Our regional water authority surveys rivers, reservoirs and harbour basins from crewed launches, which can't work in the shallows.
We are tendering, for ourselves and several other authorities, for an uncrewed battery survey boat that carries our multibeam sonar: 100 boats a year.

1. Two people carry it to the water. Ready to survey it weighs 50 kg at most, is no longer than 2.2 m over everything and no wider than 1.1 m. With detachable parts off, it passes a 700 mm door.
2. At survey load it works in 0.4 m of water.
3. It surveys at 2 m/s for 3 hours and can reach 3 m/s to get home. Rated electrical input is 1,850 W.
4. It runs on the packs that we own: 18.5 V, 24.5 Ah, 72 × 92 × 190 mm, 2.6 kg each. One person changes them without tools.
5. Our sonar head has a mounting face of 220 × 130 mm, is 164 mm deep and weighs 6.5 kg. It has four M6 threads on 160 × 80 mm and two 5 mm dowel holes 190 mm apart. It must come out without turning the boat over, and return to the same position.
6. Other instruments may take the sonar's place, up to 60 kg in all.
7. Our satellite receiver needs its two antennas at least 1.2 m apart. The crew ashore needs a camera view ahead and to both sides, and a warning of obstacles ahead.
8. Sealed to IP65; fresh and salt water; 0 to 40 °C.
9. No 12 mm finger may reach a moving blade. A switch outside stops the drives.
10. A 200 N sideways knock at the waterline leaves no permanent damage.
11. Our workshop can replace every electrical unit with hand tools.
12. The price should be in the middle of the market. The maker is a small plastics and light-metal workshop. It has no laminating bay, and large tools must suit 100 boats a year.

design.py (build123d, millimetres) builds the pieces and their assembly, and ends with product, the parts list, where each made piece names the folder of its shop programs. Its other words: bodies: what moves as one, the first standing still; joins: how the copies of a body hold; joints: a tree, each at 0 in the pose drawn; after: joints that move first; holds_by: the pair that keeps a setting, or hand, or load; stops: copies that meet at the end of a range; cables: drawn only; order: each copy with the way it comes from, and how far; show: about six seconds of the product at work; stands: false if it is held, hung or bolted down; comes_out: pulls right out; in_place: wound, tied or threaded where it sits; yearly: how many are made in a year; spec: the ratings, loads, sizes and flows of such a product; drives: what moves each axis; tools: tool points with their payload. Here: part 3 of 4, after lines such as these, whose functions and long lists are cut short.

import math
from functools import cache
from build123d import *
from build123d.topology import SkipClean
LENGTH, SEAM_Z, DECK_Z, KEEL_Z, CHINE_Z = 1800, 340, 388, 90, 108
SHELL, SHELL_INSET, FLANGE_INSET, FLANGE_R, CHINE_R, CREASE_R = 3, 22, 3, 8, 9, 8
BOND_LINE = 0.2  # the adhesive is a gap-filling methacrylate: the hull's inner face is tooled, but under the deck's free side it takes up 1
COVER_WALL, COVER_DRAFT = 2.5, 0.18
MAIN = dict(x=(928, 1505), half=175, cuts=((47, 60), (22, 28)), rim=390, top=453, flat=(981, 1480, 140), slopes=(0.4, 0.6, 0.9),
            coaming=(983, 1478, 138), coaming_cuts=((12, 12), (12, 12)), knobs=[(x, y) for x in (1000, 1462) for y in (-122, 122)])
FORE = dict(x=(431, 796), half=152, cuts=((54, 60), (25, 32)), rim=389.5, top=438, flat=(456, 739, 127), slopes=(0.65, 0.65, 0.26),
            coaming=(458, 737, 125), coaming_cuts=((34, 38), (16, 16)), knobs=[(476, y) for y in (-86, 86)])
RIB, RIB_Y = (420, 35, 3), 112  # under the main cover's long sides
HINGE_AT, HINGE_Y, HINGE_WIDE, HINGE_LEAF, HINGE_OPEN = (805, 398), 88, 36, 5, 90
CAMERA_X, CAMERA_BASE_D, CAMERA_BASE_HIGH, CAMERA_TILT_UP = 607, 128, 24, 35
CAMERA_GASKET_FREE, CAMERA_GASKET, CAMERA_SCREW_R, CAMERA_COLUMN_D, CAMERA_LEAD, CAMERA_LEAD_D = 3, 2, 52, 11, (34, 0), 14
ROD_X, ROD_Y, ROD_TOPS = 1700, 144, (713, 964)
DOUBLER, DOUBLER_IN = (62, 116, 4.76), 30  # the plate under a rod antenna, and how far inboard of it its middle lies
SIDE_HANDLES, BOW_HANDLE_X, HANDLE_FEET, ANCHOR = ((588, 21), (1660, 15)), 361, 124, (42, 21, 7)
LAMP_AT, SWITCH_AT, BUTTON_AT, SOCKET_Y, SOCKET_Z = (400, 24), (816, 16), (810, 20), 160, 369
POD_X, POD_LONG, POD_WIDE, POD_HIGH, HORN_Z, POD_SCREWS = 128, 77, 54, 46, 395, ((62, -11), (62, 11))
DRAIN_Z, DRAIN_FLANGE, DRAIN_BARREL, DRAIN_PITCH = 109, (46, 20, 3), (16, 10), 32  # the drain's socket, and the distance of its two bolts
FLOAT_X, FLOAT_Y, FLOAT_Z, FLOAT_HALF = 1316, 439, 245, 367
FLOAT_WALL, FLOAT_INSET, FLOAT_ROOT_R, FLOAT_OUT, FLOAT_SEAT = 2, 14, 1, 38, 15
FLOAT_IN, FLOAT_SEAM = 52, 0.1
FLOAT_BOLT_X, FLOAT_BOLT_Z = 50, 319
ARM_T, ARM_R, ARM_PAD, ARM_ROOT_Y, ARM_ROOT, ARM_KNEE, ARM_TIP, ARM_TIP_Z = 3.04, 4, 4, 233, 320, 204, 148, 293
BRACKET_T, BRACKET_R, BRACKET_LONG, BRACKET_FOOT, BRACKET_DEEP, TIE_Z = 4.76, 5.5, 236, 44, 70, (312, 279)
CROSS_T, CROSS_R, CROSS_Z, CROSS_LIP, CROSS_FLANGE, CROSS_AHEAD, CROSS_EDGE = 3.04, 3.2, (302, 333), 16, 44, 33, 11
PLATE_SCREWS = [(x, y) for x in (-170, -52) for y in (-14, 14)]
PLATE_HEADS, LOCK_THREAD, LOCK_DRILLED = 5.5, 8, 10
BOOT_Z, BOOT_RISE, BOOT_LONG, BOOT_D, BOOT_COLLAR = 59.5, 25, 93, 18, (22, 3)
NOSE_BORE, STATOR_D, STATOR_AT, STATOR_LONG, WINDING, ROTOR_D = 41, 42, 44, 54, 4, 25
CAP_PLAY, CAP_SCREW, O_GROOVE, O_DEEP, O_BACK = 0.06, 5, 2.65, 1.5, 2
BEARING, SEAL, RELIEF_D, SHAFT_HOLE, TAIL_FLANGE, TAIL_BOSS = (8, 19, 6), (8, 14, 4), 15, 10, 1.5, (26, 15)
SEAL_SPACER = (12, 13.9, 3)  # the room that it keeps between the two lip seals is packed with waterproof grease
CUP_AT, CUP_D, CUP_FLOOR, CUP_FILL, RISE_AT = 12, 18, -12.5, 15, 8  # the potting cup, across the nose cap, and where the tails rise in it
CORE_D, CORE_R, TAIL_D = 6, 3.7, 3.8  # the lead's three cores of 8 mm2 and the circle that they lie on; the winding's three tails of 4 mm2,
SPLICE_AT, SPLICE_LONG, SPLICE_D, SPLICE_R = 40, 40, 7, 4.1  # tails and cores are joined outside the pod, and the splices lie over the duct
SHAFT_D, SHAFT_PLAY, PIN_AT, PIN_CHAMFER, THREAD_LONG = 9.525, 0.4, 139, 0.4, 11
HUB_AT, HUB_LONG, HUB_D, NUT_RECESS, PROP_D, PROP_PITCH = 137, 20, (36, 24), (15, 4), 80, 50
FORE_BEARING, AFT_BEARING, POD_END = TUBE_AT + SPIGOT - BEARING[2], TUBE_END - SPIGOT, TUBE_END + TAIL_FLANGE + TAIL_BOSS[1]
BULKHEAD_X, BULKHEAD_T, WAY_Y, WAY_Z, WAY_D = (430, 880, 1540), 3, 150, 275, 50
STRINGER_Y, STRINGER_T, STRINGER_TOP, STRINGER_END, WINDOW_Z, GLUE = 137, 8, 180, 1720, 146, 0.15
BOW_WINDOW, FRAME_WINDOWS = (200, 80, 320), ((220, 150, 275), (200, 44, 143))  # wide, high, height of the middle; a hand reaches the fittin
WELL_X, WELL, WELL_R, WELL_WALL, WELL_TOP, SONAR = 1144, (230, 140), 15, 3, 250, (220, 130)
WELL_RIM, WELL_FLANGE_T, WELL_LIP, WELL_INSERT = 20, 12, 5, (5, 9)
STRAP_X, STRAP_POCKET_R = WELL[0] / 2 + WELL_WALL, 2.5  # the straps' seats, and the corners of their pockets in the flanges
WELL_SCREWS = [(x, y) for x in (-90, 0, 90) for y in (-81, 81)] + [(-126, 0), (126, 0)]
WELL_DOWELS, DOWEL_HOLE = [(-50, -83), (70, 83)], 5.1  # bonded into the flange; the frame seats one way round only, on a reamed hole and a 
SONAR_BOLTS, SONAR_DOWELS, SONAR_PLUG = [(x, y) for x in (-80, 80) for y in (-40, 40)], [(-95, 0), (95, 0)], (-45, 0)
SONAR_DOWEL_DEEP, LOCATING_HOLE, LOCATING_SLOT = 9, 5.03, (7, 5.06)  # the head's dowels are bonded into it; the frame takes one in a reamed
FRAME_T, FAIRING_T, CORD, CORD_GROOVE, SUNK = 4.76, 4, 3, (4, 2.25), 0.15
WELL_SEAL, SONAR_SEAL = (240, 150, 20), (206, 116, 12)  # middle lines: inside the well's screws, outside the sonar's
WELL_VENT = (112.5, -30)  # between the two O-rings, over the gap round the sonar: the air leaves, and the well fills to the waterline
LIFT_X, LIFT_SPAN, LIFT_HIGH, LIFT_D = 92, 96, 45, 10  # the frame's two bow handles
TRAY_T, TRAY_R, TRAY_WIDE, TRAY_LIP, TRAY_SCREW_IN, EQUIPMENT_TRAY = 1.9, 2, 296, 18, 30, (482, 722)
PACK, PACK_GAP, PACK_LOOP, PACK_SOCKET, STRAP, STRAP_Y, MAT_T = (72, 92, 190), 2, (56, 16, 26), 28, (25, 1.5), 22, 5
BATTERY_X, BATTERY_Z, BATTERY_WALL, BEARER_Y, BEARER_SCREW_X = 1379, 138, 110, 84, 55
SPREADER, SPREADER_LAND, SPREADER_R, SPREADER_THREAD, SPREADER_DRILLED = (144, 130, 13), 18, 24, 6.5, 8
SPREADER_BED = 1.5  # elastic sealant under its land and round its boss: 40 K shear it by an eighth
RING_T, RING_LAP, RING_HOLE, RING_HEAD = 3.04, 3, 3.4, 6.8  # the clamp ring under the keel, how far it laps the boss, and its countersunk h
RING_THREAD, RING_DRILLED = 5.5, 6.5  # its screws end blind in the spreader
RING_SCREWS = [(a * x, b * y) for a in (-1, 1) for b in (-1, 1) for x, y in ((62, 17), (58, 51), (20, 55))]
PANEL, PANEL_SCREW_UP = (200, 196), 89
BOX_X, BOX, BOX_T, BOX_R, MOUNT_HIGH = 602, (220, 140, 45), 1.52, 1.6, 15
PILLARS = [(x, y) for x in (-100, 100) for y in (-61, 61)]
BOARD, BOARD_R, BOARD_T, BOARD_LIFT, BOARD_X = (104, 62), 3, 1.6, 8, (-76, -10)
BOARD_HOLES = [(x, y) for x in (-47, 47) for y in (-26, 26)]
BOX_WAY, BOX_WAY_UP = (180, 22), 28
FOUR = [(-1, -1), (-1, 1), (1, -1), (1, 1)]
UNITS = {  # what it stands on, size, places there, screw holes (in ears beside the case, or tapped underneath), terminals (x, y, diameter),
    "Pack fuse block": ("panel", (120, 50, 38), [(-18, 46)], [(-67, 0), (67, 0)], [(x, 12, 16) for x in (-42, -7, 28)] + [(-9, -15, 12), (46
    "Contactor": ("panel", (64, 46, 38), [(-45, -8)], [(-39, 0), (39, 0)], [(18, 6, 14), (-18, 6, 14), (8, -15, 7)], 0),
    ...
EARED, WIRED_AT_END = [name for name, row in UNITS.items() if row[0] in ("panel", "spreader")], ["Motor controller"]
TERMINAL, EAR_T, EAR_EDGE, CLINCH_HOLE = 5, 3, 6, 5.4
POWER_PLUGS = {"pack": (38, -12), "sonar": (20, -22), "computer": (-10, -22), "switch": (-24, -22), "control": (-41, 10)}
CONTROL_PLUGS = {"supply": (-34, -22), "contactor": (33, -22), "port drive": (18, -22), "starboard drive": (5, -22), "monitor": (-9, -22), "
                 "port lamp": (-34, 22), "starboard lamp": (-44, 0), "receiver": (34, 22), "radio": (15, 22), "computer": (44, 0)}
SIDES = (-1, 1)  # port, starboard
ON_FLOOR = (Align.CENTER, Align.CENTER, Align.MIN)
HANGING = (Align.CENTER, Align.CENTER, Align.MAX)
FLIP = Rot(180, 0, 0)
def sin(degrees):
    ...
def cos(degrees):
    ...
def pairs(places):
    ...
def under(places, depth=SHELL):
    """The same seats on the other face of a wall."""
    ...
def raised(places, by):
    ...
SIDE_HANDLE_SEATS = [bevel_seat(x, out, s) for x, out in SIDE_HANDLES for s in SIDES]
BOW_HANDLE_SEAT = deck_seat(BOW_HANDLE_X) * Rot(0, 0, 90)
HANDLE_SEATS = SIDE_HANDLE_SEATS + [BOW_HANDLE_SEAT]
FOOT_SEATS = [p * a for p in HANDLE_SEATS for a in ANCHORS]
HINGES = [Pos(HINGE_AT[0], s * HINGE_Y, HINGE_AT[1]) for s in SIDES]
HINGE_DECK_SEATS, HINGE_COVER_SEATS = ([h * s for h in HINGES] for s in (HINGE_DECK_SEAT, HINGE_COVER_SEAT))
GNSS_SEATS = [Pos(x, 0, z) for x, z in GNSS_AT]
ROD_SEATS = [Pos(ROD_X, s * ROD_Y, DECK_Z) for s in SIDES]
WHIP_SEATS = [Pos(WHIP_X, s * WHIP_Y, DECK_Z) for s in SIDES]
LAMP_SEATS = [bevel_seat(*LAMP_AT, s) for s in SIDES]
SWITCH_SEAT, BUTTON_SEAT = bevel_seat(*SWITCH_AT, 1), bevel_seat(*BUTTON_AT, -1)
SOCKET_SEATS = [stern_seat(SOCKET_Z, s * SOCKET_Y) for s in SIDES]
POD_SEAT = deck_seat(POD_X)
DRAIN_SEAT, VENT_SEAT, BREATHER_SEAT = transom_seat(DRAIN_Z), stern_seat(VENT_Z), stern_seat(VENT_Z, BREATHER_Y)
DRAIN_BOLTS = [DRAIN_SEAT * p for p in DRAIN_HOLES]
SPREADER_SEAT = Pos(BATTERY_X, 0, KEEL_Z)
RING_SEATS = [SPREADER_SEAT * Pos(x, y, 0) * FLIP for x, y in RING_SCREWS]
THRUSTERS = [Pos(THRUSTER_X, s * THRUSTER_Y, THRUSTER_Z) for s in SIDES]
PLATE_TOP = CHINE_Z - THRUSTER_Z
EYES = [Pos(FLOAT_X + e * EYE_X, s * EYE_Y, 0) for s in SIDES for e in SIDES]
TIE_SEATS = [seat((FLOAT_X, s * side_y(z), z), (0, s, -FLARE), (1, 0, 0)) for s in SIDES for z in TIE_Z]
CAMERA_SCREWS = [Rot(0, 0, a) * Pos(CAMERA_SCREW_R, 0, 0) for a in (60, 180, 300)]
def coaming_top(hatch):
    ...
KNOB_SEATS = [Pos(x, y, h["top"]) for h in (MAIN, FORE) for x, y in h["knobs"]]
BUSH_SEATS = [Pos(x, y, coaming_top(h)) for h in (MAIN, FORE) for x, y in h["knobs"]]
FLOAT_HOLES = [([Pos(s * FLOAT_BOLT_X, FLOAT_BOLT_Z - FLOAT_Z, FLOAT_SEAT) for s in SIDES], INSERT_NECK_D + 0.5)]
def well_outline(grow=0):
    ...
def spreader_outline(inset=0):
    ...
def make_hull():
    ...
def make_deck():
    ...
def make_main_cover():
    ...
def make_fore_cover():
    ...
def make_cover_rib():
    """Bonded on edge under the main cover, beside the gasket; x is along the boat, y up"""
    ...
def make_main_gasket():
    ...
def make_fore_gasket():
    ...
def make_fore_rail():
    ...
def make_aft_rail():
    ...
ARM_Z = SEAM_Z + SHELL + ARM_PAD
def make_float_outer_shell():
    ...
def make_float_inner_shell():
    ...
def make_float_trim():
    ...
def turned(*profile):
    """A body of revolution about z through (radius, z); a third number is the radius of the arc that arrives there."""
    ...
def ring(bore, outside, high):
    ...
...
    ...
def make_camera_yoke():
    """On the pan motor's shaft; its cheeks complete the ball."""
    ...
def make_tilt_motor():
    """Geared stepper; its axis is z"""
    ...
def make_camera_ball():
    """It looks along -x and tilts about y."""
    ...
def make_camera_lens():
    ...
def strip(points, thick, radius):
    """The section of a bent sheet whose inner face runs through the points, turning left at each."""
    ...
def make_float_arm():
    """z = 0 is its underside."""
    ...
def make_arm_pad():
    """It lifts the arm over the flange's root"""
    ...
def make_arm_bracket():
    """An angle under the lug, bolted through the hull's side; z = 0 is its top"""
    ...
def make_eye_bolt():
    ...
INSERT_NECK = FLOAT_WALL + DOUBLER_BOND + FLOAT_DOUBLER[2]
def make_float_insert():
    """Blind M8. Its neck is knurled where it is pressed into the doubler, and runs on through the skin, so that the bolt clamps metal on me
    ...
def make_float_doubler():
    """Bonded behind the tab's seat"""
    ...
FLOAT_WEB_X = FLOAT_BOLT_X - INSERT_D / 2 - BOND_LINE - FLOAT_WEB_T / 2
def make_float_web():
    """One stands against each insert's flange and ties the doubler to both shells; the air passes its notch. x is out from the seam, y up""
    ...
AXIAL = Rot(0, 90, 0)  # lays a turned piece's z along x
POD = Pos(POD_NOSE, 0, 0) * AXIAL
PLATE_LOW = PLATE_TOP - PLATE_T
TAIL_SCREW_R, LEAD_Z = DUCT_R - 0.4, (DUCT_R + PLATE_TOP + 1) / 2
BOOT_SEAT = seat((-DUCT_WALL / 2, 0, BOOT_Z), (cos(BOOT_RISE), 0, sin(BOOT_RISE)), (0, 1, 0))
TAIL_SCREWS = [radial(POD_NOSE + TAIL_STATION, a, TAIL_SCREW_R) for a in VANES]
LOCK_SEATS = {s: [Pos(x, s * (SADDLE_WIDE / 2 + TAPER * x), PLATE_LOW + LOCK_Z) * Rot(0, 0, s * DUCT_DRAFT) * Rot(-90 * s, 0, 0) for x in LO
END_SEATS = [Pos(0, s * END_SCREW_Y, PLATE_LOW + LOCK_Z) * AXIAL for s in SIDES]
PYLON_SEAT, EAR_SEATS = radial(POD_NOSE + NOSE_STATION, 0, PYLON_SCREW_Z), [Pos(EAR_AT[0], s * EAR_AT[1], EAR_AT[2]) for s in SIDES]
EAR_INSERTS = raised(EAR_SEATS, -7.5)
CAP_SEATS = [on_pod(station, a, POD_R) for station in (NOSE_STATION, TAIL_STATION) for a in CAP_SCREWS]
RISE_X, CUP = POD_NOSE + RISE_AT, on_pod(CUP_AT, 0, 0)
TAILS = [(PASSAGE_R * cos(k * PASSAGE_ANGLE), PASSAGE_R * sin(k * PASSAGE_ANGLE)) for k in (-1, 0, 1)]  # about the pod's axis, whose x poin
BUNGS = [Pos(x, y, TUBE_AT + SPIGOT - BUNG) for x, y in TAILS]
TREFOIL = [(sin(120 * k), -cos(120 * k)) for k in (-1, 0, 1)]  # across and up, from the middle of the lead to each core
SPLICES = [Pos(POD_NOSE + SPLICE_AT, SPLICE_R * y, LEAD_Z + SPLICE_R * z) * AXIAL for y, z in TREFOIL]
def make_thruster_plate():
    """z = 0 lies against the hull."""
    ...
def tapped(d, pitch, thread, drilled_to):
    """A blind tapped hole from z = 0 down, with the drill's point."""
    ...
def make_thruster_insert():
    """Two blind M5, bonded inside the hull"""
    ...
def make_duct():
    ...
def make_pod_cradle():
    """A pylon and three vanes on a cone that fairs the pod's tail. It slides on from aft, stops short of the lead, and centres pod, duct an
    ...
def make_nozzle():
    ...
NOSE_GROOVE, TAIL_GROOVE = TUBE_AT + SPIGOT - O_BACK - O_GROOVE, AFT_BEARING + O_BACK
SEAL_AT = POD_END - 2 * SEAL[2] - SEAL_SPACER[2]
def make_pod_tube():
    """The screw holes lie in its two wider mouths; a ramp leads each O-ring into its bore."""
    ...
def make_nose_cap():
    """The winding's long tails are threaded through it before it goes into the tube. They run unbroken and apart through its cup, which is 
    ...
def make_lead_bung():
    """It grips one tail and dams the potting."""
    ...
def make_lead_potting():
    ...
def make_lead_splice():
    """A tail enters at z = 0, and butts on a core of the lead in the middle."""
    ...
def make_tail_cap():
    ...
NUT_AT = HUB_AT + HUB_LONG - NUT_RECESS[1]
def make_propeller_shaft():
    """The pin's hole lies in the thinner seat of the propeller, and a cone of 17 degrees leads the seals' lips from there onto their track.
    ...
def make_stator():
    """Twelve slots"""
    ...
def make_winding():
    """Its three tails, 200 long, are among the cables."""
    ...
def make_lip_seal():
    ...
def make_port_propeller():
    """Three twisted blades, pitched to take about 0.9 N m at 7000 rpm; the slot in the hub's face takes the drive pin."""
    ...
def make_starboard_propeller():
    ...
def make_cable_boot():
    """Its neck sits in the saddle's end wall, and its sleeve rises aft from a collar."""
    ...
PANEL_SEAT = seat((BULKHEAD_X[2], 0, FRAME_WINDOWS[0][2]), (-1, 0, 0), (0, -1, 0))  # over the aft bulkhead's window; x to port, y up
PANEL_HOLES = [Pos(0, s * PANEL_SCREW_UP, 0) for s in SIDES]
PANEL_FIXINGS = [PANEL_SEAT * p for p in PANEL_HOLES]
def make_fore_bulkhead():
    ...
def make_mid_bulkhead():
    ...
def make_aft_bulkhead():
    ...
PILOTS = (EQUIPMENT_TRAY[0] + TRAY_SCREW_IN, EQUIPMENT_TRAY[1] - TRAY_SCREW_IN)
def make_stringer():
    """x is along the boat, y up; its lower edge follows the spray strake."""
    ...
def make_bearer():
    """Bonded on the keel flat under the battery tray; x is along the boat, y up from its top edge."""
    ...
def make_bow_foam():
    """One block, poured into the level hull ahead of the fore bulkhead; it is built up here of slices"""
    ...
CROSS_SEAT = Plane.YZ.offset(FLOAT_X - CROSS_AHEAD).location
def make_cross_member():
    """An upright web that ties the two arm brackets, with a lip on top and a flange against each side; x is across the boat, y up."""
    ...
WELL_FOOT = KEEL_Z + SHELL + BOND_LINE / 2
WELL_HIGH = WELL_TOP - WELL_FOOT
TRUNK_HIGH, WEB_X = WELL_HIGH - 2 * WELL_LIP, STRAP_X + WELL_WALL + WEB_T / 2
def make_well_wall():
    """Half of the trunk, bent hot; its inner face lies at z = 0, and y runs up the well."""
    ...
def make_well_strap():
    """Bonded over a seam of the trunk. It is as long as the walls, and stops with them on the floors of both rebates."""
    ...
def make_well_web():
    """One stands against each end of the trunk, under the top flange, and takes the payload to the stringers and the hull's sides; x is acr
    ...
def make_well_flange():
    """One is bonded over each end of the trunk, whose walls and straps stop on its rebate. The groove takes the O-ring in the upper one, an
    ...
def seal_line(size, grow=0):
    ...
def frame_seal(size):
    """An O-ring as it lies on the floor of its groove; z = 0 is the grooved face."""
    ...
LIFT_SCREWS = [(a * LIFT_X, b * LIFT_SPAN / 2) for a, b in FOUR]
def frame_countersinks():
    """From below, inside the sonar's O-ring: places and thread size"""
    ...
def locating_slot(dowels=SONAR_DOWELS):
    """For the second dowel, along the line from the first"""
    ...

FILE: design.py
def make_sonar_frame():
    """It lies hard on the well and on the sonar, with an O-ring against each, and carries the sonar's interface."""
    wide, deep = CORD_GROOVE
    with BuildPart() as frame:
        with BuildSketch():
            add(well_outline(WELL_RIM))
            for places, d in ((WELL_SCREWS, 4.5), (SONAR_BOLTS, 6.6), (WELL_DOWELS[:1] + SONAR_DOWELS[:1], LOCATING_HOLE), ([SONAR_PLUG], 26), ([WELL_VENT], 5)):
                with Locations(places):
                    Circle(d / 2, mode=Mode.SUBTRACT)
            add([locating_slot(), locating_slot(WELL_DOWELS)], mode=Mode.SUBTRACT)
        extrude(amount=FRAME_T)
        extrude(seal_line(SONAR_SEAL, wide / 2) - seal_line(SONAR_SEAL, -wide / 2), deep, (0, 0, 1), mode=Mode.SUBTRACT)
        for places, d in frame_countersinks():
            with Locations([Pos(x, y, 0) * FLIP for x, y in places]):
                CounterSinkHole(d / 2 + 0.25, 1.12 * d + SUNK, counter_sink_angle=90)
    return frame.part


def make_lifting_handle():
    """A bow of round bar, tapped M5 in each foot; y is along it."""
    half, r = LIFT_SPAN / 2, LIFT_D / 2
    with BuildPart() as bow:
        with BuildLine(Plane.YZ):
            FilletPolyline((-half, 0), (-half, LIFT_HIGH - r), (half, LIFT_HIGH - r), (half, 0), radius=14)
        with BuildSketch(), Locations((0, -half)):
            Circle(r)
        sweep()
        with Locations([(0, s * half, 0) for s in SIDES]):
            Cylinder(2.5, 10, align=ON_FLOOR, mode=Mode.SUBTRACT)
    return bow.part


def make_vent_coupling():
    with BuildPart() as body:
        add([turned(*stud(5, 4), (4, 0), (4, 18), (0, 18)), hexagon(9, 0, 5)])
        Cylinder(1.25, 40, mode=Mode.SUBTRACT)
    return body.part


FAIRING_BEVEL, FAIRING_GAP = 2.5, 2


def fairing_opening():
    return well_outline(FAIRING_GAP - (WELL[0] - SONAR[0]) / 2)


def make_sonar_fairing():
    """It closes the gap round the sonar; z points down into the water."""
    with BuildPart() as plate:
        extrude(well_outline(WELL_RIM), FAIRING_T)
        chamfer(plate.edges().group_by(Axis.Z)[-1], FAIRING_BEVEL)
        extrude(fairing_opening(), FAIRING_T, mode=Mode.SUBTRACT)
        with Locations([(x, y, FAIRING_T) for x, y in WELL_SCREWS]):
            CounterSinkHole(2.25, 4.5, counter_sink_angle=90)
    return plate.part


def make_sonar_head():
    """z = 0 is its mounting face. The projector lies along the boat, the receiver across it."""
    deep = WELL_TOP - KEEL_Z + FAIRING_T
    with BuildPart() as head:
        with BuildSketch():
            RectangleRounded(*SONAR, 10)
        extrude(amount=12 - deep)
        with Locations((-30, 0, -deep)):
            Box(140, 56, 14, align=ON_FLOOR)
        with Locations((78, 0, -deep)):
            Box(54, 118, 14, align=ON_FLOOR)
        fillet(head.edges().group_by(Axis.Z)[0], 5)
        with Locations(SONAR_PLUG):
            Cylinder(12, 26, align=ON_FLOOR)
        with Locations(SONAR_BOLTS):
            Cylinder(3, 14, align=HANGING, mode=Mode.SUBTRACT)
        with Locations(SONAR_DOWELS):
            Cylinder(2.53, SONAR_DOWEL_DEEP, align=HANGING, mode=Mode.SUBTRACT)
    return head.part


# ---------------------------------------------------------------- trays and electrics

TRAY_TOP = STRINGER_TOP + TRAY_T
BOX_Z = TRAY_TOP + MOUNT_HIGH
LID_Z = BOX_Z + BOX_T + BOX[2]
BATTERY_SEAT = Pos(BATTERY_X, 0, BATTERY_Z)
FLOORS = {"panel": (PANEL_SEAT, TRAY_T), "spreader": (SPREADER_SEAT, SPREADER[2]), "frame": (Pos(WELL_X, 0, WELL_TOP), FRAME_T),  # the underside, and the thickness
          "box": (Pos(BOX_X, 0, BOX_Z), BOX_T), "lid": (Pos(BOX_X, 0, LID_Z), BOX_T)}


def units_on(*floors):
    return [name for name, row in UNITS.items() if row[0] in floors]


def unit_holes(*names):
    return [(x + u, y + v) for name in names for x, y in UNITS[name][2] for u, v in UNITS[name][3]]


def unit_seats(name):
    floor, thick = FLOORS[UNITS[name][0]]
    return [floor * Pos(x, y, thick) for x, y in UNITS[name][2]]


def under_unit(name):
    return [FLOORS[UNITS[name][0]][0] * Pos(x, y, 0) * FLIP for x, y in unit_holes(name)]


def unit_screws(name):
    return under(under_unit(name), FLOORS[UNITS[name][0]][1] + EAR_T) if name in EARED else under_unit(name)


def terminal_seats(name):
    """The ends of its terminals, on top of the case or on its aft end."""
    _, (long, _, high), _, _, terminals, _ = UNITS[name]
    face = Plane.YZ.offset(long / 2).location if name in WIRED_AT_END else Pos(0, 0, high)
    return [face * Pos(x, y, TERMINAL) for x, y, _ in terminals]

def unit(name):
    _, (long, wide, high), _, holes, terminals, fins = UNITS[name]
    with BuildPart() as case:
        with BuildSketch():
            RectangleRounded(long, wide, 4)
        extrude(amount=high)
        chamfer(case.edges().group_by(Axis.Z)[-1], 1.5)
        if fins:
            with Locations((0, 0, high)), GridLocations(0, 7.5, 1, fins):
                Box(long - 36, 4, 10, mode=Mode.SUBTRACT)
        for place, (_, _, d) in zip(terminal_seats(name), terminals):
            with Locations(place):
                Cylinder(d / 2, TERMINAL + 6, align=HANGING)
        if name in EARED:
            with BuildSketch():
                RectangleRounded(*[max(size, 2 * (at + EAR_EDGE)) for size, at in zip((long, wide), holes[-1])], 4)
            extrude(amount=EAR_T)
        with Locations(holes):
            Cylinder(2.25 if name in EARED else 2, 8, align=ON_FLOOR, mode=Mode.SUBTRACT)
    return case.part


TRAY_HOLES = [(x, s * STRINGER_Y) for x in PILOTS for s in SIDES]
BATTERY_HOLES = [(a * BEARER_SCREW_X, b * BEARER_Y) for a, b in FOUR]
BATTERY_ROOM = (2 * (PACK[0] + PACK_GAP), 2 * (PACK[1] + PACK_GAP))
PACK_PLACES = [(a * (PACK[0] + PACK_GAP) / 2, b * (PACK[1] + PACK_GAP) / 2) for a, b in ((-1, -1), (-1, 1), (1, 1), (1, -1))]  # the last is the control pack
PACK_WINDOW = (40, 50, 10)


def make_equipment_tray():
    """It stays on the stringers, under the fore hatch; it keeps the boat's x and y."""
    x0, x1 = EQUIPMENT_TRAY
    with BuildPart() as sheet:
        extrude(Plane.XZ * strip([(x0 + TRAY_T, TRAY_LIP), (x0 + TRAY_T, TRAY_T), (x1 - TRAY_T, TRAY_T), (x1 - TRAY_T, TRAY_LIP)], TRAY_T, TRAY_R), TRAY_WIDE / 2, both=True)
        with BuildSketch():
            with Locations(TRAY_HOLES):
                Circle(1.95)
            with Locations((BOX_X, 0)):
                RectangleRounded(BOX[0] - 60, TRAY_WIDE - 70, 12)
                with Locations(PILLARS):
                    Circle(CLINCH_HOLE / 2)
        extrude(amount=TRAY_T, mode=Mode.SUBTRACT)
    return sheet.part


def make_battery_tray():
    """A crate for four upright packs, under the main hatch"""
    x, y = BATTERY_ROOM[0] / 2, BATTERY_ROOM[1] / 2
    with BuildPart() as crate:
        for plane, half, reach in ((Plane.XZ, x, y), (Plane.YZ, y, x)):
            extrude(plane * strip([(-half, BATTERY_WALL), (-half, TRAY_T), (half, TRAY_T), (half, BATTERY_WALL)], TRAY_T, TRAY_R), reach - TRAY_R - 2, both=True)
            with BuildSketch(plane), Locations((0, BATTERY_WALL / 2)):
                RectangleRounded(2 * half - 50, BATTERY_WALL - 50, 12)
            extrude(amount=BATTERY_ROOM[1], both=True, mode=Mode.SUBTRACT)
        with BuildSketch():
            with Locations(BATTERY_HOLES):
                Circle(1.95)
            with Locations(PACK_PLACES):
                RectangleRounded(*PACK_WINDOW)
        extrude(amount=TRAY_T, mode=Mode.SUBTRACT)
    return crate.part


def make_power_panel():
    """It carries the drive rail's switchgear, and comes out through the main hatch with it."""
    with BuildPart() as sheet:
        with BuildSketch():
            RectangleRounded(*PANEL, 12)
            for places, d in ((pairs(PANEL_HOLES), 5.5), (unit_holes(*units_on("panel")), CLINCH_HOLE)):
                with Locations(places):
                    Circle(d / 2, mode=Mode.SUBTRACT)
        extrude(amount=TRAY_T)
    return sheet.part


SPREADER_BOSS = SHELL + SPREADER_BED


def make_heat_spreader():
    """A keel cooler: its boss lies flush in the hull's bottom, z = 0 in the water, and the motor controllers are screwed onto its dry face with thermal paste."""
    with BuildPart() as block:
        extrude(spreader_outline(SPREADER_LAND), SPREADER_BOSS)
        extrude(Pos(0, 0, SPREADER_BOSS) * spreader_outline(), SPREADER[2] - SPREADER_BOSS)
        with Locations([(x, y, SPREADER[2]) for x, y in unit_holes("Motor controller")]):
            add(tapped(4, 0.7, SPREADER_THREAD, SPREADER_DRILLED), mode=Mode.SUBTRACT)
        with Locations([Pos(x, y, SPREADER_BOSS) * FLIP for x, y in RING_SCREWS]):
            add(tapped(3, 0.5, RING_THREAD, RING_DRILLED), mode=Mode.SUBTRACT)
    return block.part


def make_spreader_bed():
    """The sealant between the spreader and the skin, as it has cured."""
    with BuildPart() as bed:
        extrude(spreader_outline(SPREADER_LAND - SPREADER_BED), SHELL)
        extrude(Pos(0, 0, SHELL) * spreader_outline(), SPREADER_BED)
        extrude(spreader_outline(SPREADER_LAND), SPREADER_BOSS, mode=Mode.SUBTRACT)
        with Locations([(x, y, SPREADER_BOSS) for x, y in RING_SCREWS]):
            Hole(RING_HOLE / 2)
    return bed.part


def make_spreader_ring():
    """Its screws draw it hard against the spreader's boss, which sets the bed's thickness. The skin is caught between the two, and slides in its wide holes; z points down into the water."""
    with BuildPart() as frame:
        extrude(spreader_outline() - spreader_outline(SPREADER_LAND + RING_LAP), RING_T)
        with Locations([(x, y, RING_T) for x, y in RING_SCREWS]):
            CounterSinkHole(RING_HOLE / 2, RING_HEAD / 2, counter_sink_angle=90)
    return frame.part


PACK_PLUG, PLUG_GRIP = (9, 20, 22), 0.04  # the socket's sprung contacts grip the plug; drawn as a tight fit
PLUG_SEAT = Pos(0, PACK_SOCKET, PACK[2] - 4)


def keyed_plug(less=0):
    with BuildPart() as plug:
        Box(PACK_PLUG[0] - less, PACK_PLUG[1] - less, PACK_PLUG[2], align=ON_FLOOR)
        chamfer(plug.edges().filter_by(Axis.Z).group_by(Axis.Y)[0], 2.5)
    return plug.part


def make_pack():
    """It stands on end, with a lifting loop and a keyed socket on top."""
    long, wide, high = PACK_LOOP
    with BuildPart() as pack:
        Box(*PACK, align=ON_FLOOR)
        fillet(pack.edges().filter_by(lambda e: e.center().Z > 1), 5)
        with BuildSketch(Plane.XZ), Locations((0, PACK[2])):
            RectangleRounded(long + 4, 2 * high + 4, 16)
            RectangleRounded(long, 2 * high, 14, mode=Mode.SUBTRACT)
        extrude(amount=wide / 2, both=True)
        with Locations(PLUG_SEAT):
            Box(PACK_PLUG[0] + 4, PACK_PLUG[1] + 4, 9, align=ON_FLOOR)
            add(keyed_plug(PLUG_GRIP), mode=Mode.SUBTRACT)
    return pack.part


def make_pack_mat():
    """It keeps the packs off the tray's screws and bends."""
    with BuildPart() as mat:
        with BuildSketch():
            RectangleRounded(BATTERY_ROOM[0] - 2 * TRAY_R - 2, BATTERY_ROOM[1] - 2 * TRAY_R - 2, 5)
            with Locations(PACK_PLACES):
                RectangleRounded(*PACK_WINDOW, mode=Mode.SUBTRACT)
            with Locations(BATTERY_HOLES):
                Circle(4.5, mode=Mode.SUBTRACT)
        extrude(amount=MAT_T)
    return mat.part


def make_strap():
    """Round the crate and over two packs; it is closed on top."""
    (wide, thick), long, high = STRAP, BATTERY_ROOM[0] + 2 * TRAY_T, TRAY_T + MAT_T + PACK[2]
    with BuildPart() as strap:
        with BuildSketch(Plane.XZ), Locations((0, high / 2)):
            RectangleRounded(long + 2 * thick, high + 2 * thick, 3 + thick)
            RectangleRounded(long, high, 3, mode=Mode.SUBTRACT)
        extrude(amount=wide / 2, both=True)
    return strap.part


def make_rubber_mount():
    return turned(*stud(4, 6), (7.5, 0), (7.5, 2), (6.5, MOUNT_HIGH / 2), (7.5, MOUNT_HIGH - 2), (7.5, MOUNT_HIGH), (2, MOUNT_HIGH), (2, MOUNT_HIGH + 10), (0, MOUNT_HIGH + 10))


def make_pillar():
    with BuildPart() as pillar:
        add(hexagon(7, 0, BOX[2]))
        with Locations((0, 0, 0), (0, 0, BOX[2])):
            Cylinder(2, 24, mode=Mode.SUBTRACT)
    return pillar.part


STANDOFFS = [(x + v, u) for x in BOARD_X for u, v in BOARD_HOLES]


def make_box_base():
    """Floor and side walls, with a cable way in each."""
    y, top = BOX[1] / 2 - BOX_T, BOX[2] + BOX_T - 0.4
    with BuildPart() as base:
        extrude(Plane.YZ * strip([(-y, top), (-y, BOX_T), (y, BOX_T), (y, top)], BOX_T, BOX_R), BOX[0] / 2 - BOX_T - BOX_R, both=True)
        with BuildSketch(Plane.XZ), Locations((0, BOX_WAY_UP)):
            RectangleRounded(*BOX_WAY, 6)
        extrude(amount=BOX[1], both=True, mode=Mode.SUBTRACT)
        for places, d in ((PILLARS + unit_holes(*units_on("box")), 4.5), (STANDOFFS, 4.2)):
            with Locations(places):
                Cylinder(d / 2, 4 * BOX_T, mode=Mode.SUBTRACT)
    return base.part


def make_box_edging():
    """Rubber edging round a cable way; z = 0 is the middle of the wall."""
    lips, bore, way = [seal_line((*BOX_WAY, 6), grow) for grow in (1.5, -1, 0)]
    with BuildPart() as edging:
        extrude(lips - bore, BOX_T / 2 + 1, (0, 0, 1), both=True)
        extrude(lips - way, BOX_T / 2, (0, 0, 1), both=True, mode=Mode.SUBTRACT)
    return edging.part


def make_box_lid():
    """Top and end walls; z = 0 is its underside."""
    x = BOX[0] / 2 - BOX_T
    with BuildPart() as lid:
        extrude(Plane.XZ * strip([(x, -BOX[2]), (x, 0), (-x, 0), (-x, -BOX[2])], BOX_T, BOX_R), BOX[1] / 2, both=True)
        with Locations(PILLARS + unit_holes(*units_on("lid"))):
            Cylinder(2.25, 4 * BOX_T, mode=Mode.SUBTRACT)
    return lid.part


def board():
    with BuildPart() as card:
        with BuildSketch():
            RectangleRounded(*BOARD, BOARD_R)
            with Locations(BOARD_HOLES):
                Circle(1.6, mode=Mode.SUBTRACT)
        extrude(amount=BOARD_T)
    return card.part


def make_power_board():
    return board()


def make_control_board():
    return board()


# ---------------------------------------------------------------- places of the copies

ARMS = [Pos(FLOAT_X, 0, 0) * Rot(0, 0, a) for a in (180, 0)]
FLOATS = [a * Pos(0, FLOAT_Y, FLOAT_Z) * Rot(0, 0, 180) * Rot(90, 0, 0) for a in ARMS]
FLOAT_BOLTS = [f * p for f in FLOATS for p in FLOAT_HOLES[0][0]]
EYE_TURNS = (80, 0, 0, 0)
PODS = [t * POD for t in THRUSTERS]
CAMERA = Pos(CAMERA_X, 0, CAMERA_Z)
CAMERA_BALL = CAMERA * Pos(0, 0, CAMERA_TILT_UP)
WAYS = [Pos(x, s * WAY_Y, WAY_Z) * AXIAL for x in BULKHEAD_X[1:] for s in SIDES]
PACKS = [BATTERY_SEAT * Pos(x, y, TRAY_T + MAT_T) * Rot(0, 0, 0 if y > 0 else 180) for x, y in PACK_PLACES]
TRAY_SCREWS = [Pos(x, y, TRAY_TOP) for x, y in TRAY_HOLES] + [BATTERY_SEAT * Pos(x, y, TRAY_T) for x, y in BATTERY_HOLES]
BOARDS = [Pos(BOX_X + x, 0, BOX_Z + BOARD_LIFT) * Rot(0, 0, -90) for x in BOARD_X]
SCREWED_UNITS = units_on("panel", "spreader", "box", "lid")
VENT_COUPLING = Pos(WELL_X + WELL_VENT[0], WELL_VENT[1], WELL_TOP + FRAME_T)
LOCKS = [t * p for t, s in zip(THRUSTERS, SIDES) for p in LOCK_SEATS[s] + END_SEATS]


def copies(places, part):
    return [p * part for p in places]


def on_pods(station, part, turn=Rot(0, 0, 0)):
    return [p * Pos(0, 0, station) * turn * part for p in PODS]


def on_well(places, z, turn=Rot(0, 0, 0)):
    return [Pos(WELL_X + x, y, z) * turn for x, y in places]


def on_box(places, z, turn=Rot(0, 0, 0)):
    return [Pos(BOX_X + x, y, z) * turn for x, y in places]


if __name__ == "__main__":
    backing, unit_screw, tapper = make_backing_plate(), button_screw(4, 8), tapping_screw(3.5, 16)
    outer_ring, inner_ring = ring(12, BEARING[1], BEARING[2]), ring(BEARING[0], 11.5, BEARING[2])
    assembly = Compound(children=[
        Pos(0, 0, 0) * make_hull(),  # Hull-1
        Pos(0, 0, 0) * make_deck(),  # Deck-1
        Pos(0, 0, SEAM_Z) * make_fore_rail(),  # Fore rub rail-1
        Pos(0, 0, SEAM_Z) * make_aft_rail(),  # Aft rub rail-1
        Pos(0, 0, 0) * make_main_cover(),  # Main cover-1
        Pos(0, 0, 0) * make_fore_cover(),  # Fore cover-1
        Pos(0, 0, coaming_top(MAIN)) * make_main_gasket(),  # Main gasket-1
        Pos(0, 0, coaming_top(FORE)) * make_fore_gasket(),  # Fore gasket-1
        *copies([Pos((MAIN["coaming"][0] + MAIN["coaming"][1]) / 2, s * RIB_Y + RIB[2] / 2, MAIN["top"] - COVER_WALL - BOND_LINE / 2) * Rot(90, 0, 0) for s in SIDES], make_cover_rib()),  # Cover rib
        *copies(KNOB_SEATS, make_knob()),  # Knob
        *copies(BUSH_SEATS, make_knob_bush()),  # Knob bush
        *copies(HINGES, make_hinge_deck_leaf()),  # Hinge deck leaf
        *copies(HINGES, make_hinge_cover_leaf()),  # Hinge cover leaf
        *copies(raised(pairs(HINGE_DECK_SEATS + HINGE_COVER_SEATS), HINGE_LEAF), button_screw(5, 14)),  # Hinge screw
        *copies(under(HINGE_DECK_SEATS) + under(HINGE_COVER_SEATS, COVER_WALL + BOND_LINE) + under(PANEL_FIXINGS, BULKHEAD_T), backing),  # Backing plate
        *copies(under(HANDLE_SEATS), make_handle_plate()),  # Handle plate
        *copies(FOOT_SEATS, make_handle_anchor()),  # Handle anchor
        *copies(SIDE_HANDLE_SEATS, make_side_handle()),  # Side handle
        BOW_HANDLE_SEAT * make_bow_handle(),  # Bow handle-1
        *copies(raised(pairs(FOOT_SEATS), ANCHOR[2]), button_screw(5, 16)),  # Handle screw
        *copies(GNSS_SEATS, make_satellite_antenna()),  # Satellite antenna
        *copies(ROD_SEATS, make_rod_socket()),  # Rod socket
        *copies([p * Rot(0, 0, a) for p, a in zip(under(ROD_SEATS), (180, 0))], make_rod_doubler()),  # Rod doubler
        *copies(ROD_SEATS, make_rod_sleeve()),  # Rod sleeve
        ROD_SEATS[0] * rod(ROD_TOPS[0]),  # Short rod antenna-1
        ROD_SEATS[1] * rod(ROD_TOPS[1]),  # Long rod antenna-1
        *copies(WHIP_SEATS, make_whip_socket()),  # Whip socket
        WHIP_SEATS[0] * make_whip_plug(),  # Whip plug-1
        WHIP_SEATS[0] * make_short_whip(),  # Short whip-1
        WHIP_SEATS[1] * make_long_whip(),  # Long whip-1
        *copies(LAMP_SEATS, make_lamp_body()),  # Lamp
        *copies(LAMP_SEATS, make_lamp_lens()),  # Lamp lens
        SWITCH_SEAT * make_stop_switch(),  # Stop switch-1
        SWITCH_SEAT * make_switch_boot(),  # Switch boot-1
        BUTTON_SEAT * make_main_switch(),  # Main switch-1
        *copies(under([BUTTON_SEAT]), panel_nut(16)),  # Switch nut
        *copies(SOCKET_SEATS, make_deck_socket()),  # Deck socket
        *copies(SOCKET_SEATS, make_plug()),  # Thruster plug
        *copies(SOCKET_SEATS, make_plug_ring()),  # Plug ring
        DRAIN_SEAT * make_drain_socket(),  # Drain socket-1
        *copies(raised(DRAIN_BOLTS, DRAIN_FLANGE[2]), sunk_screw(4, 16)),  # Drain screw
        *copies(under(DRAIN_BOLTS), ring(4.3, 9, 0.8)),  # Drain washer
        *copies(under(DRAIN_BOLTS, SHELL + 0.8), lock_nut(4)),  # Drain nut
        DRAIN_SEAT * Pos(0, 0, DRAIN_FLANGE[2]) * make_drain_plug(),  # Drain plug-1
        VENT_SEAT * make_vent(),  # Vent-1
        BREATHER_SEAT * make_breather(),  # Well breather-1
        *copies(under(WHIP_SEATS + LAMP_SEATS + [SWITCH_SEAT, VENT_SEAT, BREATHER_SEAT]), panel_nut(12)),  # Small panel nut
        *copies(under(GNSS_SEATS) + under(ROD_SEATS, SHELL + DOUBLER[2]), panel_nut(16)),  # Antenna nut
        *copies(under(SOCKET_SEATS), panel_nut(20)),  # Socket nut
        POD_SEAT * make_sensor_pod(),  # Sensor pod-1
        POD_SEAT * HORN_SEAT * make_horn(),  # Obstacle sensor-1
        *copies(under([POD_SEAT * Pos(x, y, 0) for x, y in POD_SCREWS]), tapper),  # Sensor pod screw
        *copies([Pos(CAMERA_X, 0, z) for z in (FORE["top"], CAMERA_Z - CAMERA_GASKET_FREE)], make_camera_gasket()),  # Camera gasket
        Pos(CAMERA_X, 0, FORE["top"] - COVER_WALL) * Pos(CAMERA_LEAD) * make_lead_grommet(),  # Lead grommet-1
        Pos(CAMERA_X, 0, FORE["top"] + CAMERA_GASKET) * make_camera_base(),  # Camera base-1
        *copies(under([Pos(CAMERA_X, 0, FORE["top"]) * p for p in CAMERA_SCREWS], COVER_WALL), cap_screw(4, 40)),  # Camera screw
        CAMERA * make_camera_housing(),  # Camera housing-1
        CAMERA * make_camera_ring(),  # Camera ring-1
        CAMERA * make_camera_dome(),  # Camera dome-1
        CAMERA * make_pan_motor(),  # Pan motor-1
        CAMERA * make_camera_yoke(),  # Camera yoke-1
        CAMERA_BALL * Rot(90, 0, 0) * make_tilt_motor(),  # Tilt motor-1
        CAMERA_BALL * make_camera_ball(),  # Camera ball-1
        CAMERA_BALL * Rot(0, -90, 0) * make_camera_lens(),  # Camera lens-1
        *copies(FLOATS, make_float_outer_shell()),  # Float outer shell
        *copies([f * Rot(0, 180, 0) for f in raised(FLOATS, FLOAT_SEAM)], make_float_inner_shell()),  # Float inner shell
        *copies(FLOATS, make_float_trim()),  # Float trim
        *copies([f * Pos(0, FLOAT_BOLT_Z - FLOAT_Z, FLOAT_SEAT - INSERT_NECK) for f in FLOATS], make_float_doubler()),  # Float doubler
        *copies(FLOAT_BOLTS, make_float_insert()),  # Float insert
        *copies([f * Plane.ZY.offset(e * FLOAT_WEB_X).location for f in FLOATS for e in SIDES], make_float_web()),  # Float web
        *copies(raised(FLOAT_BOLTS, ARM_T), ring(8.4, 16, 1.6)),  # Float washer
        *copies(raised(FLOAT_BOLTS, ARM_T + 1.6), hex_bolt(8, 20, 13, 5.3)),  # Float bolt
        *copies(raised(ARMS, ARM_Z), make_float_arm()),  # Float arm
        *copies(raised(ARMS, ARM_Z - ARM_PAD), make_arm_pad()),  # Arm pad
        *copies(raised(ARMS, SEAM_Z - SHELL), make_arm_bracket()),  # Arm bracket
        *copies([e * Rot(0, 0, a) for e, a in zip(raised(EYES, ARM_Z + ARM_T), EYE_TURNS)], make_eye_bolt()),  # Eye bolt
        *copies(under(raised(EYES, SEAM_Z - SHELL), BRACKET_T), clinch_nut(8, 10.5, 12.7, 5.5)),  # Eye nut
        CROSS_SEAT * make_cross_member(),  # Cross member-1
        *copies(raised(TIE_SEATS, BRACKET_T), button_screw(6, 16)),  # Tie screw
        *copies(under(TIE_SEATS, SHELL + CROSS_T), clinch_nut(6, 8.7, 11, 4)),  # Tie nut
        *copies(raised(THRUSTERS, PLATE_TOP), make_thruster_plate()),  # Thruster plate
        *copies([t * Pos(x, 0, PLATE_TOP + SHELL) for t in THRUSTERS for x, _ in PLATE_SCREWS[::2]], make_thruster_insert()),  # Thruster insert
        *copies([t * Pos(x, y, PLATE_LOW + PLATE_HEADS) * FLIP for t in THRUSTERS for x, y in PLATE_SCREWS], cap_screw(5, 16)),  # Plate screw
        *copies(THRUSTERS, make_duct()),  # Duct
        *copies(LOCKS, button_screw(3, 10)),  # Duct lock screw
        *copies(THRUSTERS, make_pod_cradle()),  # Pod cradle
        *copies([t * AXIAL for t in THRUSTERS], make_nozzle()),  # Nozzle
        *copies([t * p for t in THRUSTERS for p in TAIL_SCREWS], sunk_screw(3, 30)),  # Tail screw
        *copies([t * PYLON_SEAT for t in THRUSTERS], cap_screw(4, 16)),  # Pylon screw
        *copies([t * p for t in THRUSTERS for p in EAR_INSERTS], heat_insert(4, 8)),  # Pylon insert
        *copies([t * p for t in THRUSTERS for p in EAR_SEATS], button_screw(4, 14)),  # Roof screw
        *copies([p * c for p in PODS for c in CAP_SEATS], button_screw(3, 8)),  # Cap screw
        *copies(THRUSTERS, make_cable_boot()),  # Cable boot
        *copies([p * b for p in PODS for b in BUNGS], make_lead_bung()),  # Lead bung
        *copies([t * p for t in THRUSTERS for p in SPLICES], make_lead_splice()),  # Lead splice
        *copies(PODS, make_lead_potting()),  # Lead potting
        *copies(PODS, make_pod_tube()),  # Pod tube
        *copies(PODS, make_nose_cap()),  # Nose cap
        *copies(PODS, make_tail_cap()),  # Tail cap
        *on_pods(NOSE_GROOVE + O_GROOVE / 2, o_ring(NOSE_BORE - 2 * O_DEEP, 2)),  # Nose O-ring
        *on_pods(TAIL_GROOVE + O_GROOVE / 2, o_ring(STATOR_D - 2 * O_DEEP, 2)),  # Tail O-ring
        *on_pods(STATOR_AT, make_stator()),  # Motor stator
        *copies(PODS, make_winding()),  # Motor winding
        *on_pods(STATOR_AT, ring(SHAFT_D + 0.04, ROTOR_D, STATOR_LONG)),  # Motor rotor
        *copies(PODS, make_propeller_shaft()),  # Propeller shaft
        *on_pods(FORE_BEARING + SHAFT_PLAY, outer_ring),  # Bearing outer ring
        *on_pods(AFT_BEARING, outer_ring),  # Bearing outer ring
        *on_pods(FORE_BEARING + SHAFT_PLAY, inner_ring),  # Bearing inner ring
        *on_pods(AFT_BEARING, inner_ring),  # Bearing inner ring
        *on_pods(SEAL_AT, make_lip_seal()),  # Lip seal
        *on_pods(POD_END - SEAL[2], make_lip_seal()),  # Lip seal
        *on_pods(SEAL_AT + SEAL[2], ring(*SEAL_SPACER)),  # Seal spacer
        *on_pods(PIN_AT, dowel(3, 20), AXIAL * Pos(0, 0, -10)),  # Drive pin
        PODS[0] * Pos(0, 0, HUB_AT) * make_port_propeller(),  # Port propeller-1
        PODS[1] * Pos(0, 0, HUB_AT) * make_starboard_propeller(),  # Starboard propeller-1
        *on_pods(NUT_AT, ring(6.4, 12, 1.6)),  # Propeller washer
        *on_pods(NUT_AT + 1.6, lock_nut(6)),  # Propeller nut
        Plane.YZ.offset(BULKHEAD_X[0]).location * make_fore_bulkhead(),  # Fore bulkhead-1
        Plane.YZ.offset(BULKHEAD_X[1]).location * make_mid_bulkhead(),  # Mid bulkhead-1
        Plane.YZ.offset(BULKHEAD_X[2]).location * make_aft_bulkhead(),  # Aft bulkhead-1
        *copies(WAYS, grommet(WAY_D, BULKHEAD_T)),  # Way grommet
        *copies([Pos(0, s * STRINGER_Y, 0) * Rot(90, 0, 0) for s in SIDES], make_stringer()),  # Stringer
        *copies([BATTERY_SEAT * Pos(0, s * BEARER_Y, 0) * Rot(90, 0, 0) for s in SIDES], make_bearer()),  # Bearer
        Pos(0, 0, 0) * make_bow_foam(),  # Bow foam-1
        *copies([Pos(WELL_X, s * WELL[1] / 2, WELL_FOOT + WELL_HIGH / 2) * Rot(90 * s, 0, 0) for s in SIDES], make_well_wall()),  # Well wall

        *copies([Pos(WELL_X + s * STRAP_X, 0, WELL_FOOT + WELL_HIGH / 2) * Rot(0, 90 * s, 0) for s in SIDES], make_well_strap()),  # Well strap
        *copies([Plane.YZ.offset(WELL_X + s * WEB_X).location for s in SIDES], make_well_web()),  # Well web
        *copies([Pos(WELL_X, 0, WELL_FOOT) * FLIP, Pos(WELL_X, 0, WELL_TOP)], make_well_flange()),  # Well flange
        *copies(on_well(WELL_DOWELS, WELL_TOP - WELL_INSERT[1]), dowel(5, 16)),  # Well dowel
        *copies(on_well(WELL_SCREWS, WELL_FOOT, FLIP) + on_well(WELL_SCREWS, WELL_TOP), heat_insert(4, 8)),  # Well insert
        Pos(WELL_X, 0, KEEL_Z) * FLIP * make_sonar_fairing(),  # Sonar fairing-1
        *copies(on_well(WELL_SCREWS, KEEL_Z - FAIRING_T, FLIP), sunk_screw(4, 12)),  # Fairing screw
        Pos(WELL_X, 0, WELL_TOP) * FLIP * frame_seal(WELL_SEAL),  # Well O-ring-1
        Pos(WELL_X, 0, WELL_TOP) * frame_seal(SONAR_SEAL),  # Sonar O-ring-1
        Pos(WELL_X, 0, WELL_TOP) * make_sonar_frame(),  # Sonar frame-1
        *copies(on_well(WELL_SCREWS, WELL_TOP + FRAME_T), cap_screw(4, 12)),  # Frame screw
        Pos(WELL_X, 0, WELL_TOP) * make_sonar_head(),  # Sonar head-1
        *copies(on_well(SONAR_BOLTS, WELL_TOP + FRAME_T), cap_screw(6, 16)),  # Sonar screw
        *copies(on_well(SONAR_DOWELS, WELL_TOP - SONAR_DOWEL_DEEP), dowel(5, 16)),  # Sonar dowel
        *copies(on_well([(s * LIFT_X, 0) for s in SIDES], WELL_TOP + FRAME_T), make_lifting_handle()),  # Lifting handle
        *copies(on_well(LIFT_SCREWS, WELL_TOP + SUNK, FLIP), sunk_screw(5, 12)),  # Lifting screw
        *copies(raised(under_unit("Sonar interface"), -SUNK), sunk_screw(4, 10)),  # Interface screw
        VENT_COUPLING * make_vent_coupling(),  # Vent coupling-1
        BATTERY_SEAT * make_battery_tray(),  # Battery tray-1
        Pos(0, 0, STRINGER_TOP) * make_equipment_tray(),  # Equipment tray-1
        SPREADER_SEAT * make_heat_spreader(),  # Heat spreader-1
        SPREADER_SEAT * make_spreader_bed(),  # Spreader bed-1
        SPREADER_SEAT * FLIP * make_spreader_ring(),  # Spreader ring-1
        *copies(raised(RING_SEATS, RING_T), sunk_screw(3, 12)),  # Ring screw
        PANEL_SEAT * make_power_panel(),  # Power panel-1
        *copies(raised(pairs(PANEL_FIXINGS), TRAY_T), button_screw(5, 12)),  # Panel screw
        *copies(TRAY_SCREWS, tapper),  # Tray screw
        BATTERY_SEAT * Pos(0, 0, TRAY_T) * make_pack_mat(),  # Pack mat-1
        *copies(PACKS, make_pack()),  # Battery pack
        *copies([p * PLUG_SEAT for p in PACKS], keyed_plug()),  # Pack plug
        *copies([BATTERY_SEAT * Pos(0, s * STRAP_Y, 0) for s in SIDES], make_strap()),  # Battery strap
        *copies(unit_seats("Pack fuse block"), unit("Pack fuse block")),  # Pack fuse block
        *copies(unit_seats("Contactor"), unit("Contactor")),  # Contactor
        *copies(unit_seats("Battery monitor"), unit("Battery monitor")),  # Battery monitor
        *copies(unit_seats("Motor fuse block"), unit("Motor fuse block")),  # Motor fuse block
        *copies(unit_seats("Shunt regulator"), unit("Shunt regulator")),  # Shunt regulator
        *copies(unit_seats("Control breaker"), unit("Control breaker")),  # Control breaker
        *copies(unit_seats("Motor controller"), unit("Motor controller")),  # Motor controller
        *copies(unit_seats("Sonar interface"), unit("Sonar interface")),  # Sonar interface
        *copies(unit_seats("Satellite receiver"), unit("Satellite receiver")),  # Satellite receiver
        *copies(unit_seats("Radio"), unit("Radio")),  # Radio
        *copies(unit_seats("Network switch"), unit("Network switch")),  # Network switch
        *copies(unit_seats("Computer"), unit("Computer")),  # Computer
        *copies([p for name in SCREWED_UNITS for p in unit_screws(name)], unit_screw),  # Unit screw
        *copies([p for name in units_on("panel") for p in under_unit(name)], clinch_nut(4, CLINCH_HOLE, 7.9, 2)),  # Unit nut
        *copies(on_box(PILLARS, TRAY_TOP), make_rubber_mount()),  # Rubber mount
        *copies(on_box(PILLARS, STRINGER_TOP, FLIP), clinch_nut(4, CLINCH_HOLE, 7.9, 2)),  # Mount nut
        Pos(BOX_X, 0, BOX_Z) * make_box_base(),  # Box base-1
        *copies([Pos(BOX_X, s * (BOX[1] - BOX_T) / 2, BOX_Z + BOX_WAY_UP) * Rot(90, 0, 0) for s in SIDES], make_box_edging()),  # Box edging
        *copies(on_box(PILLARS, BOX_Z + BOX_T), make_pillar()),  # Box pillar
        Pos(BOX_X, 0, LID_Z) * make_box_lid(),  # Box lid-1
        *copies(on_box(PILLARS, LID_Z + BOX_T), unit_screw),  # Lid screw
        *copies(on_box(STANDOFFS, BOX_Z), ring(3, 4.2, BOARD_LIFT)),  # Standoff
        BOARDS[0] * make_power_board(),  # Power board-1
        BOARDS[1] * make_control_board(),  # Control board-1
        *copies(on_box(STANDOFFS, BOX_Z + BOARD_LIFT + BOARD_T), button_screw(3, 8)),  # Board screw
    ])



def cable(d, finish, *corners, body="hull"):
    """Straight runs between the corners, bent to 3.5 diameters."""
    path = [Vector(p) for p in corners]
    ways = [(q - p).normalized() for p, q in zip(path, path[1:])]
    marks = [(path[0], ways[0])]
    for corner, a, b in zip(path[1:], ways, ways[1:]):
        back = 3.5 * d * math.tan(math.radians(a.get_angle(b)) / 2)
        marks += [(corner - a * back, a), (corner + b * back, b)]
    marks.append((path[-1], ways[-1]))
    kept = [m for m, after in zip(marks, marks[1:]) if (after[0] - m[0]).dot(m[1]) > 1] + marks[-1:]
    return {"d": d, "finish": finish, "through": [[body, xyz(p), xyz(w)] for p, w in kept]}


def bundle(d, finishes, r, across, *corners):
    """Single cores, evenly round one way at the radius r; the first sets out on the side across."""
    path = [Vector(p) for p in corners]
    ways = [(q - p).normalized() for p, q in zip(path, path[1:])]
    cores = []
    for k, finish in enumerate(finishes):
        off = (Vector(across) * r).rotate(Axis((0, 0, 0), ways[0]), 360 * k / len(finishes))
        points = [path[0] + off]
        for corner, a, b in zip(path[1:], ways, ways[1:]):
            lean = off.dot(b) / (1 + a.dot(b))
            points.append(corner + off - a * lean)
            off -= (a + b) * lean
        cores.append(cable(d, finish, *points, path[-1] + off))
    return cores


def twin(d, *corners):
    """Plus and minus"""
    return bundle(d, (RED, BLACK), d / 2, (0, 1, 0), *corners)


def phases(across, *corners):
    return bundle(CORE_D, [BLACK] * 3, CORE_R, across, *corners)


def xyz(v):
    return [round(c, 2) for c in v]


def along(place, *zs):
    """Points on a seat's axis."""
    return [(place * Pos(0, 0, z)).position for z in zs]


def lead(place, z):
    """From a terminal straight up to the height z."""
    return [place.position, (place.position.X, place.position.Y, z)]


def terminal_seat(name, k, copy=0):
    return unit_seats(name)[copy] * terminal_seats(name)[k]


def terminal(name, k, z):
    return lead(terminal_seat(name, k), z)


def straight_out(name, k, by, copy=0):
    return along(terminal_seat(name, k, copy), 0, by)


def ring_lug(name, k, d):
    """The end of a wire that lies on a stud of the panel."""
    return along(terminal_seat(name, k), d / 2)[0]


def pack_lead(k, d, name, stud):
    """Up from the panel, over the lifting loops and down into a pack's plug."""
    end, z = ring_lug(name, stud, d), 376
    start, up = lead(PACKS[k] * PLUG_SEAT * Pos(0, 0, PACK_PLUG[2]), z)
    aside = [(end.X - 35, end.Y, z), (start.X + 30, start.Y, z)] if start.X < BATTERY_X else []
    return twin(d, end, (end.X, end.Y, z), *aside, up, start)


BOX_LANE = BOX_Z + BOX_WAY_UP + 6
BOX_LOW = BOX_LANE - 7


def power_plug(name, z=BOX_LANE):
    return lead(BOARDS[0] * Pos(*POWER_PLUGS[name], BOARD_T), z)


def control_plug(name, z=BOX_LANE):
    return lead(BOARDS[1] * Pos(*CONTROL_PLUGS[name], BOARD_T), z)


def out_of_box(start, x, y):
    """Through the way in a side of the box, x aft of its middle, and on to y."""
    return [*start, *[(BOX_X + x, v, start[-1][2]) for v in (math.copysign(BOX[1] / 2 - 8, y), y)]]


def lane(start, x, y, z, to):
    """Out of the box, up to a lane through the bulkheads, and along it to x = to."""
    return [*out_of_box(start, x, y), (BOX_X + x + 50, y, z), (to, y, z)]


def to_lid(start, x, y, name, k, z):
    return [*out_of_box(start, x, y), (BOX_X + x, y, z), *terminal(name, k, z)[::-1]]


def to_bow(start, x, y, across):
    """Out of the box, forward over the tray, and through the fore bulkhead's window."""
    return [*out_of_box(start, x, y), (BOX_X + x - 25, y, 210), (EQUIPMENT_TRAY[0] - 5, y, 210), (BULKHEAD_X[0] + 25, across, BOW_WINDOW[2])]


def drive_lead(k, x, y, z):
    """Throttle out, speed pulses back"""
    start, back = straight_out("Motor controller", 2, 46, k)
    return cable(3, GREY, *lane(control_plug(("port drive", "starboard drive")[k]), x, y, z, back.X), (back.X, y, 225), (back.X, back.Y, 160), back, start)


def drive_feed(k):
    fuse, (start, _) = ring_lug("Motor fuse block", 2 + k, CORE_D), straight_out("Motor controller", 0, 1, k)
    return twin(CORE_D, fuse, fuse - Vector(0, 0, 20), (fuse.X, start.Y, start.Z + 35), (fuse.X, start.Y, start.Z), start)


def motor_feed(k):
    start, back = straight_out("Motor controller", 1, 50, k)
    return phases((0, 0, 1), start, back, *[(BULKHEAD_X[2] + x, start.Y, FRAME_WINDOWS[1][2]) for x in (-25, 50)], *along(SOCKET_SEATS[k], -70, -16))


def panel_lead(plug, x, y, z, name, k):
    start, ahead = straight_out(name, k, 18)
    return cable(3.5, GREY, *lane(control_plug(plug), x, y, z, ahead.X), ahead, start)


def loop(side, *outline):
    """The sleeved cable from the deck plug to the thruster's boot."""
    plug, boot = SOCKET_SEATS[side], THRUSTERS[side] * BOOT_SEAT
    (a, a_on), (b, b_on) = along(plug, PLUG_LONG, PLUG_LONG + 1), along(boot, BOOT_LONG, BOOT_LONG - 1)
    return {"d": 16, "finish": "black rubber", "through": [["hull", xyz(a), xyz(a_on - a)], *[["hull", [x, SIDES[side] * SOCKET_Y, z], xyz((cos(heading), 0, sin(heading)))] for x, z, heading in outline],
                                                           ["hull", xyz(b), xyz(b_on - b)]]}


def motor_lead(side):
    """Each tail runs from the winding through the nose cap, up ahead of the pylon and aft to its splice; a core goes on from there into the boot."""
    dip, wires = BOOT_SEAT.position.X + (LEAD_Z - BOOT_Z) * cos(BOOT_RISE) / sin(BOOT_RISE), []
    for (x, y), splice, (across, up) in zip(TAILS, SPLICES, TREFOIL):
        before, middle, after = along(splice, -2, SPLICE_LONG / 2, SPLICE_LONG + 2)
        tail = [*along(POD * Pos(x, y, 0), STATOR_AT - WINDING + 1, RISE_AT), (RISE_X, before.Y, before.Z), middle]
        core = [middle, after, (dip - CORE_R * up * sin(BOOT_RISE / 2), CORE_R * across, LEAD_Z + CORE_R * up), *along(BOOT_SEAT * Pos(CORE_R * across, CORE_R * up, 0), BOOT_LONG)]
        wires += [cable(d, BLACK, *[THRUSTERS[side].position + Vector(p) for p in corners]) for d, corners in ((TAIL_D, tail), (CORE_D, core))]
    return wires


RED, BLACK, GREY, BLUE = "#b3201a plastic", "black rubber", "grey plastic", "#2456a8 plastic"

# Drive rail: packs 1 to 3, 18.5 V. At 80 % for motor and controller each drive takes 47 A rated and 69 A peak, both 94 A and 139 A.
#   Keyed plugs, 8 mm2 > pack fuse block: 60 A and an ideal diode for each pack, so that none charges another > 25 mm2 > contactor, 200 A, which precharges the controllers before it closes
#   > battery monitor > motor fuse block, 80 A each > 8 mm2 > motor controllers, 100 A > three phases of 8 mm2 through the deck sockets, plugs and loops > splices > the stators' tails.
#   Each controller limits its current to 47 A, allows 69 A for 10 s in a minute, and bears 28 V. At full speed a propeller takes 38 to 49 A from rest, and less under way.
#   The drives are sensorless and freewheel: no encoder and no brake; the boat stops by reversing, on a ramp of 0.5 s. Pulling the packs' plugs isolates the rail.
#   The diodes keep braking current from the packs, so it goes from the motor fuse block, 15 A > 2.5 mm2 > shunt regulator, which holds the rail at 23 V, with the contactor open too.
#   It takes 260 W for 2 s and 20 W for good; both drives together return 85 W at most, and about 60 J in a crash stop.
# Control rail: pack 4, 18.5 V, 6 A > control breaker, 10 A > main switch on the deck > power board, fused 7.5 A > filtered 18.5 V, 3 A to the sonar interface and head;
#   12 V, 3 A to the computer, the network switch (which feeds the camera and its two steppers over Ethernet) and the control board.
# Control board: makes 5 V for its microcontroller, the satellite receiver, the radio, the battery monitor and the obstacle sensor; gives a throttle pulse to each motor controller and counts
#   its speed pulses; reads the drive rail's volts and amps, the control pack's volts and the contactor's auxiliary contact; switches the lamps, 12 V, 0.1 A each, and the contactor's coil, 12 V, 0.2 A.
#   Its plugs differ by series or pin count wherever their pin-outs differ. The stop switch lies in series with that coil and cuts both drives. Each pack's thermistor serves its own protection circuit.
# Data: camera, sonar interface, computer and radio meet at the network switch. The receiver sends its second pulse, time, position and heading straight to the sonar interface.
# Each deck fitting has a pigtail with a keyed plug that reaches a hatch, and is wired after the deck is bonded.
# Grey and blue cables have several cores, and the thin black ones are coaxial; each is drawn as one, without its ties and in-line plugs
CABLES = [
    *[wire for k in range(3) for wire in pack_lead(k, CORE_D, "Pack fuse block", 2 - k)],
    *[cable(9, finish, ring_lug(*start, 9), ring_lug(*end, 9)) for finish, start, end in (
        (RED, ("Pack fuse block", 3), ("Contactor", 0)), (RED, ("Contactor", 1), ("Battery monitor", 0)), (RED, ("Battery monitor", 1), ("Motor fuse block", 0)),
        (BLACK, ("Pack fuse block", 4), ("Motor fuse block", 1)))],
    *twin(3.5, ring_lug("Motor fuse block", 4, 3.5), ring_lug("Shunt regulator", 0, 3.5)),
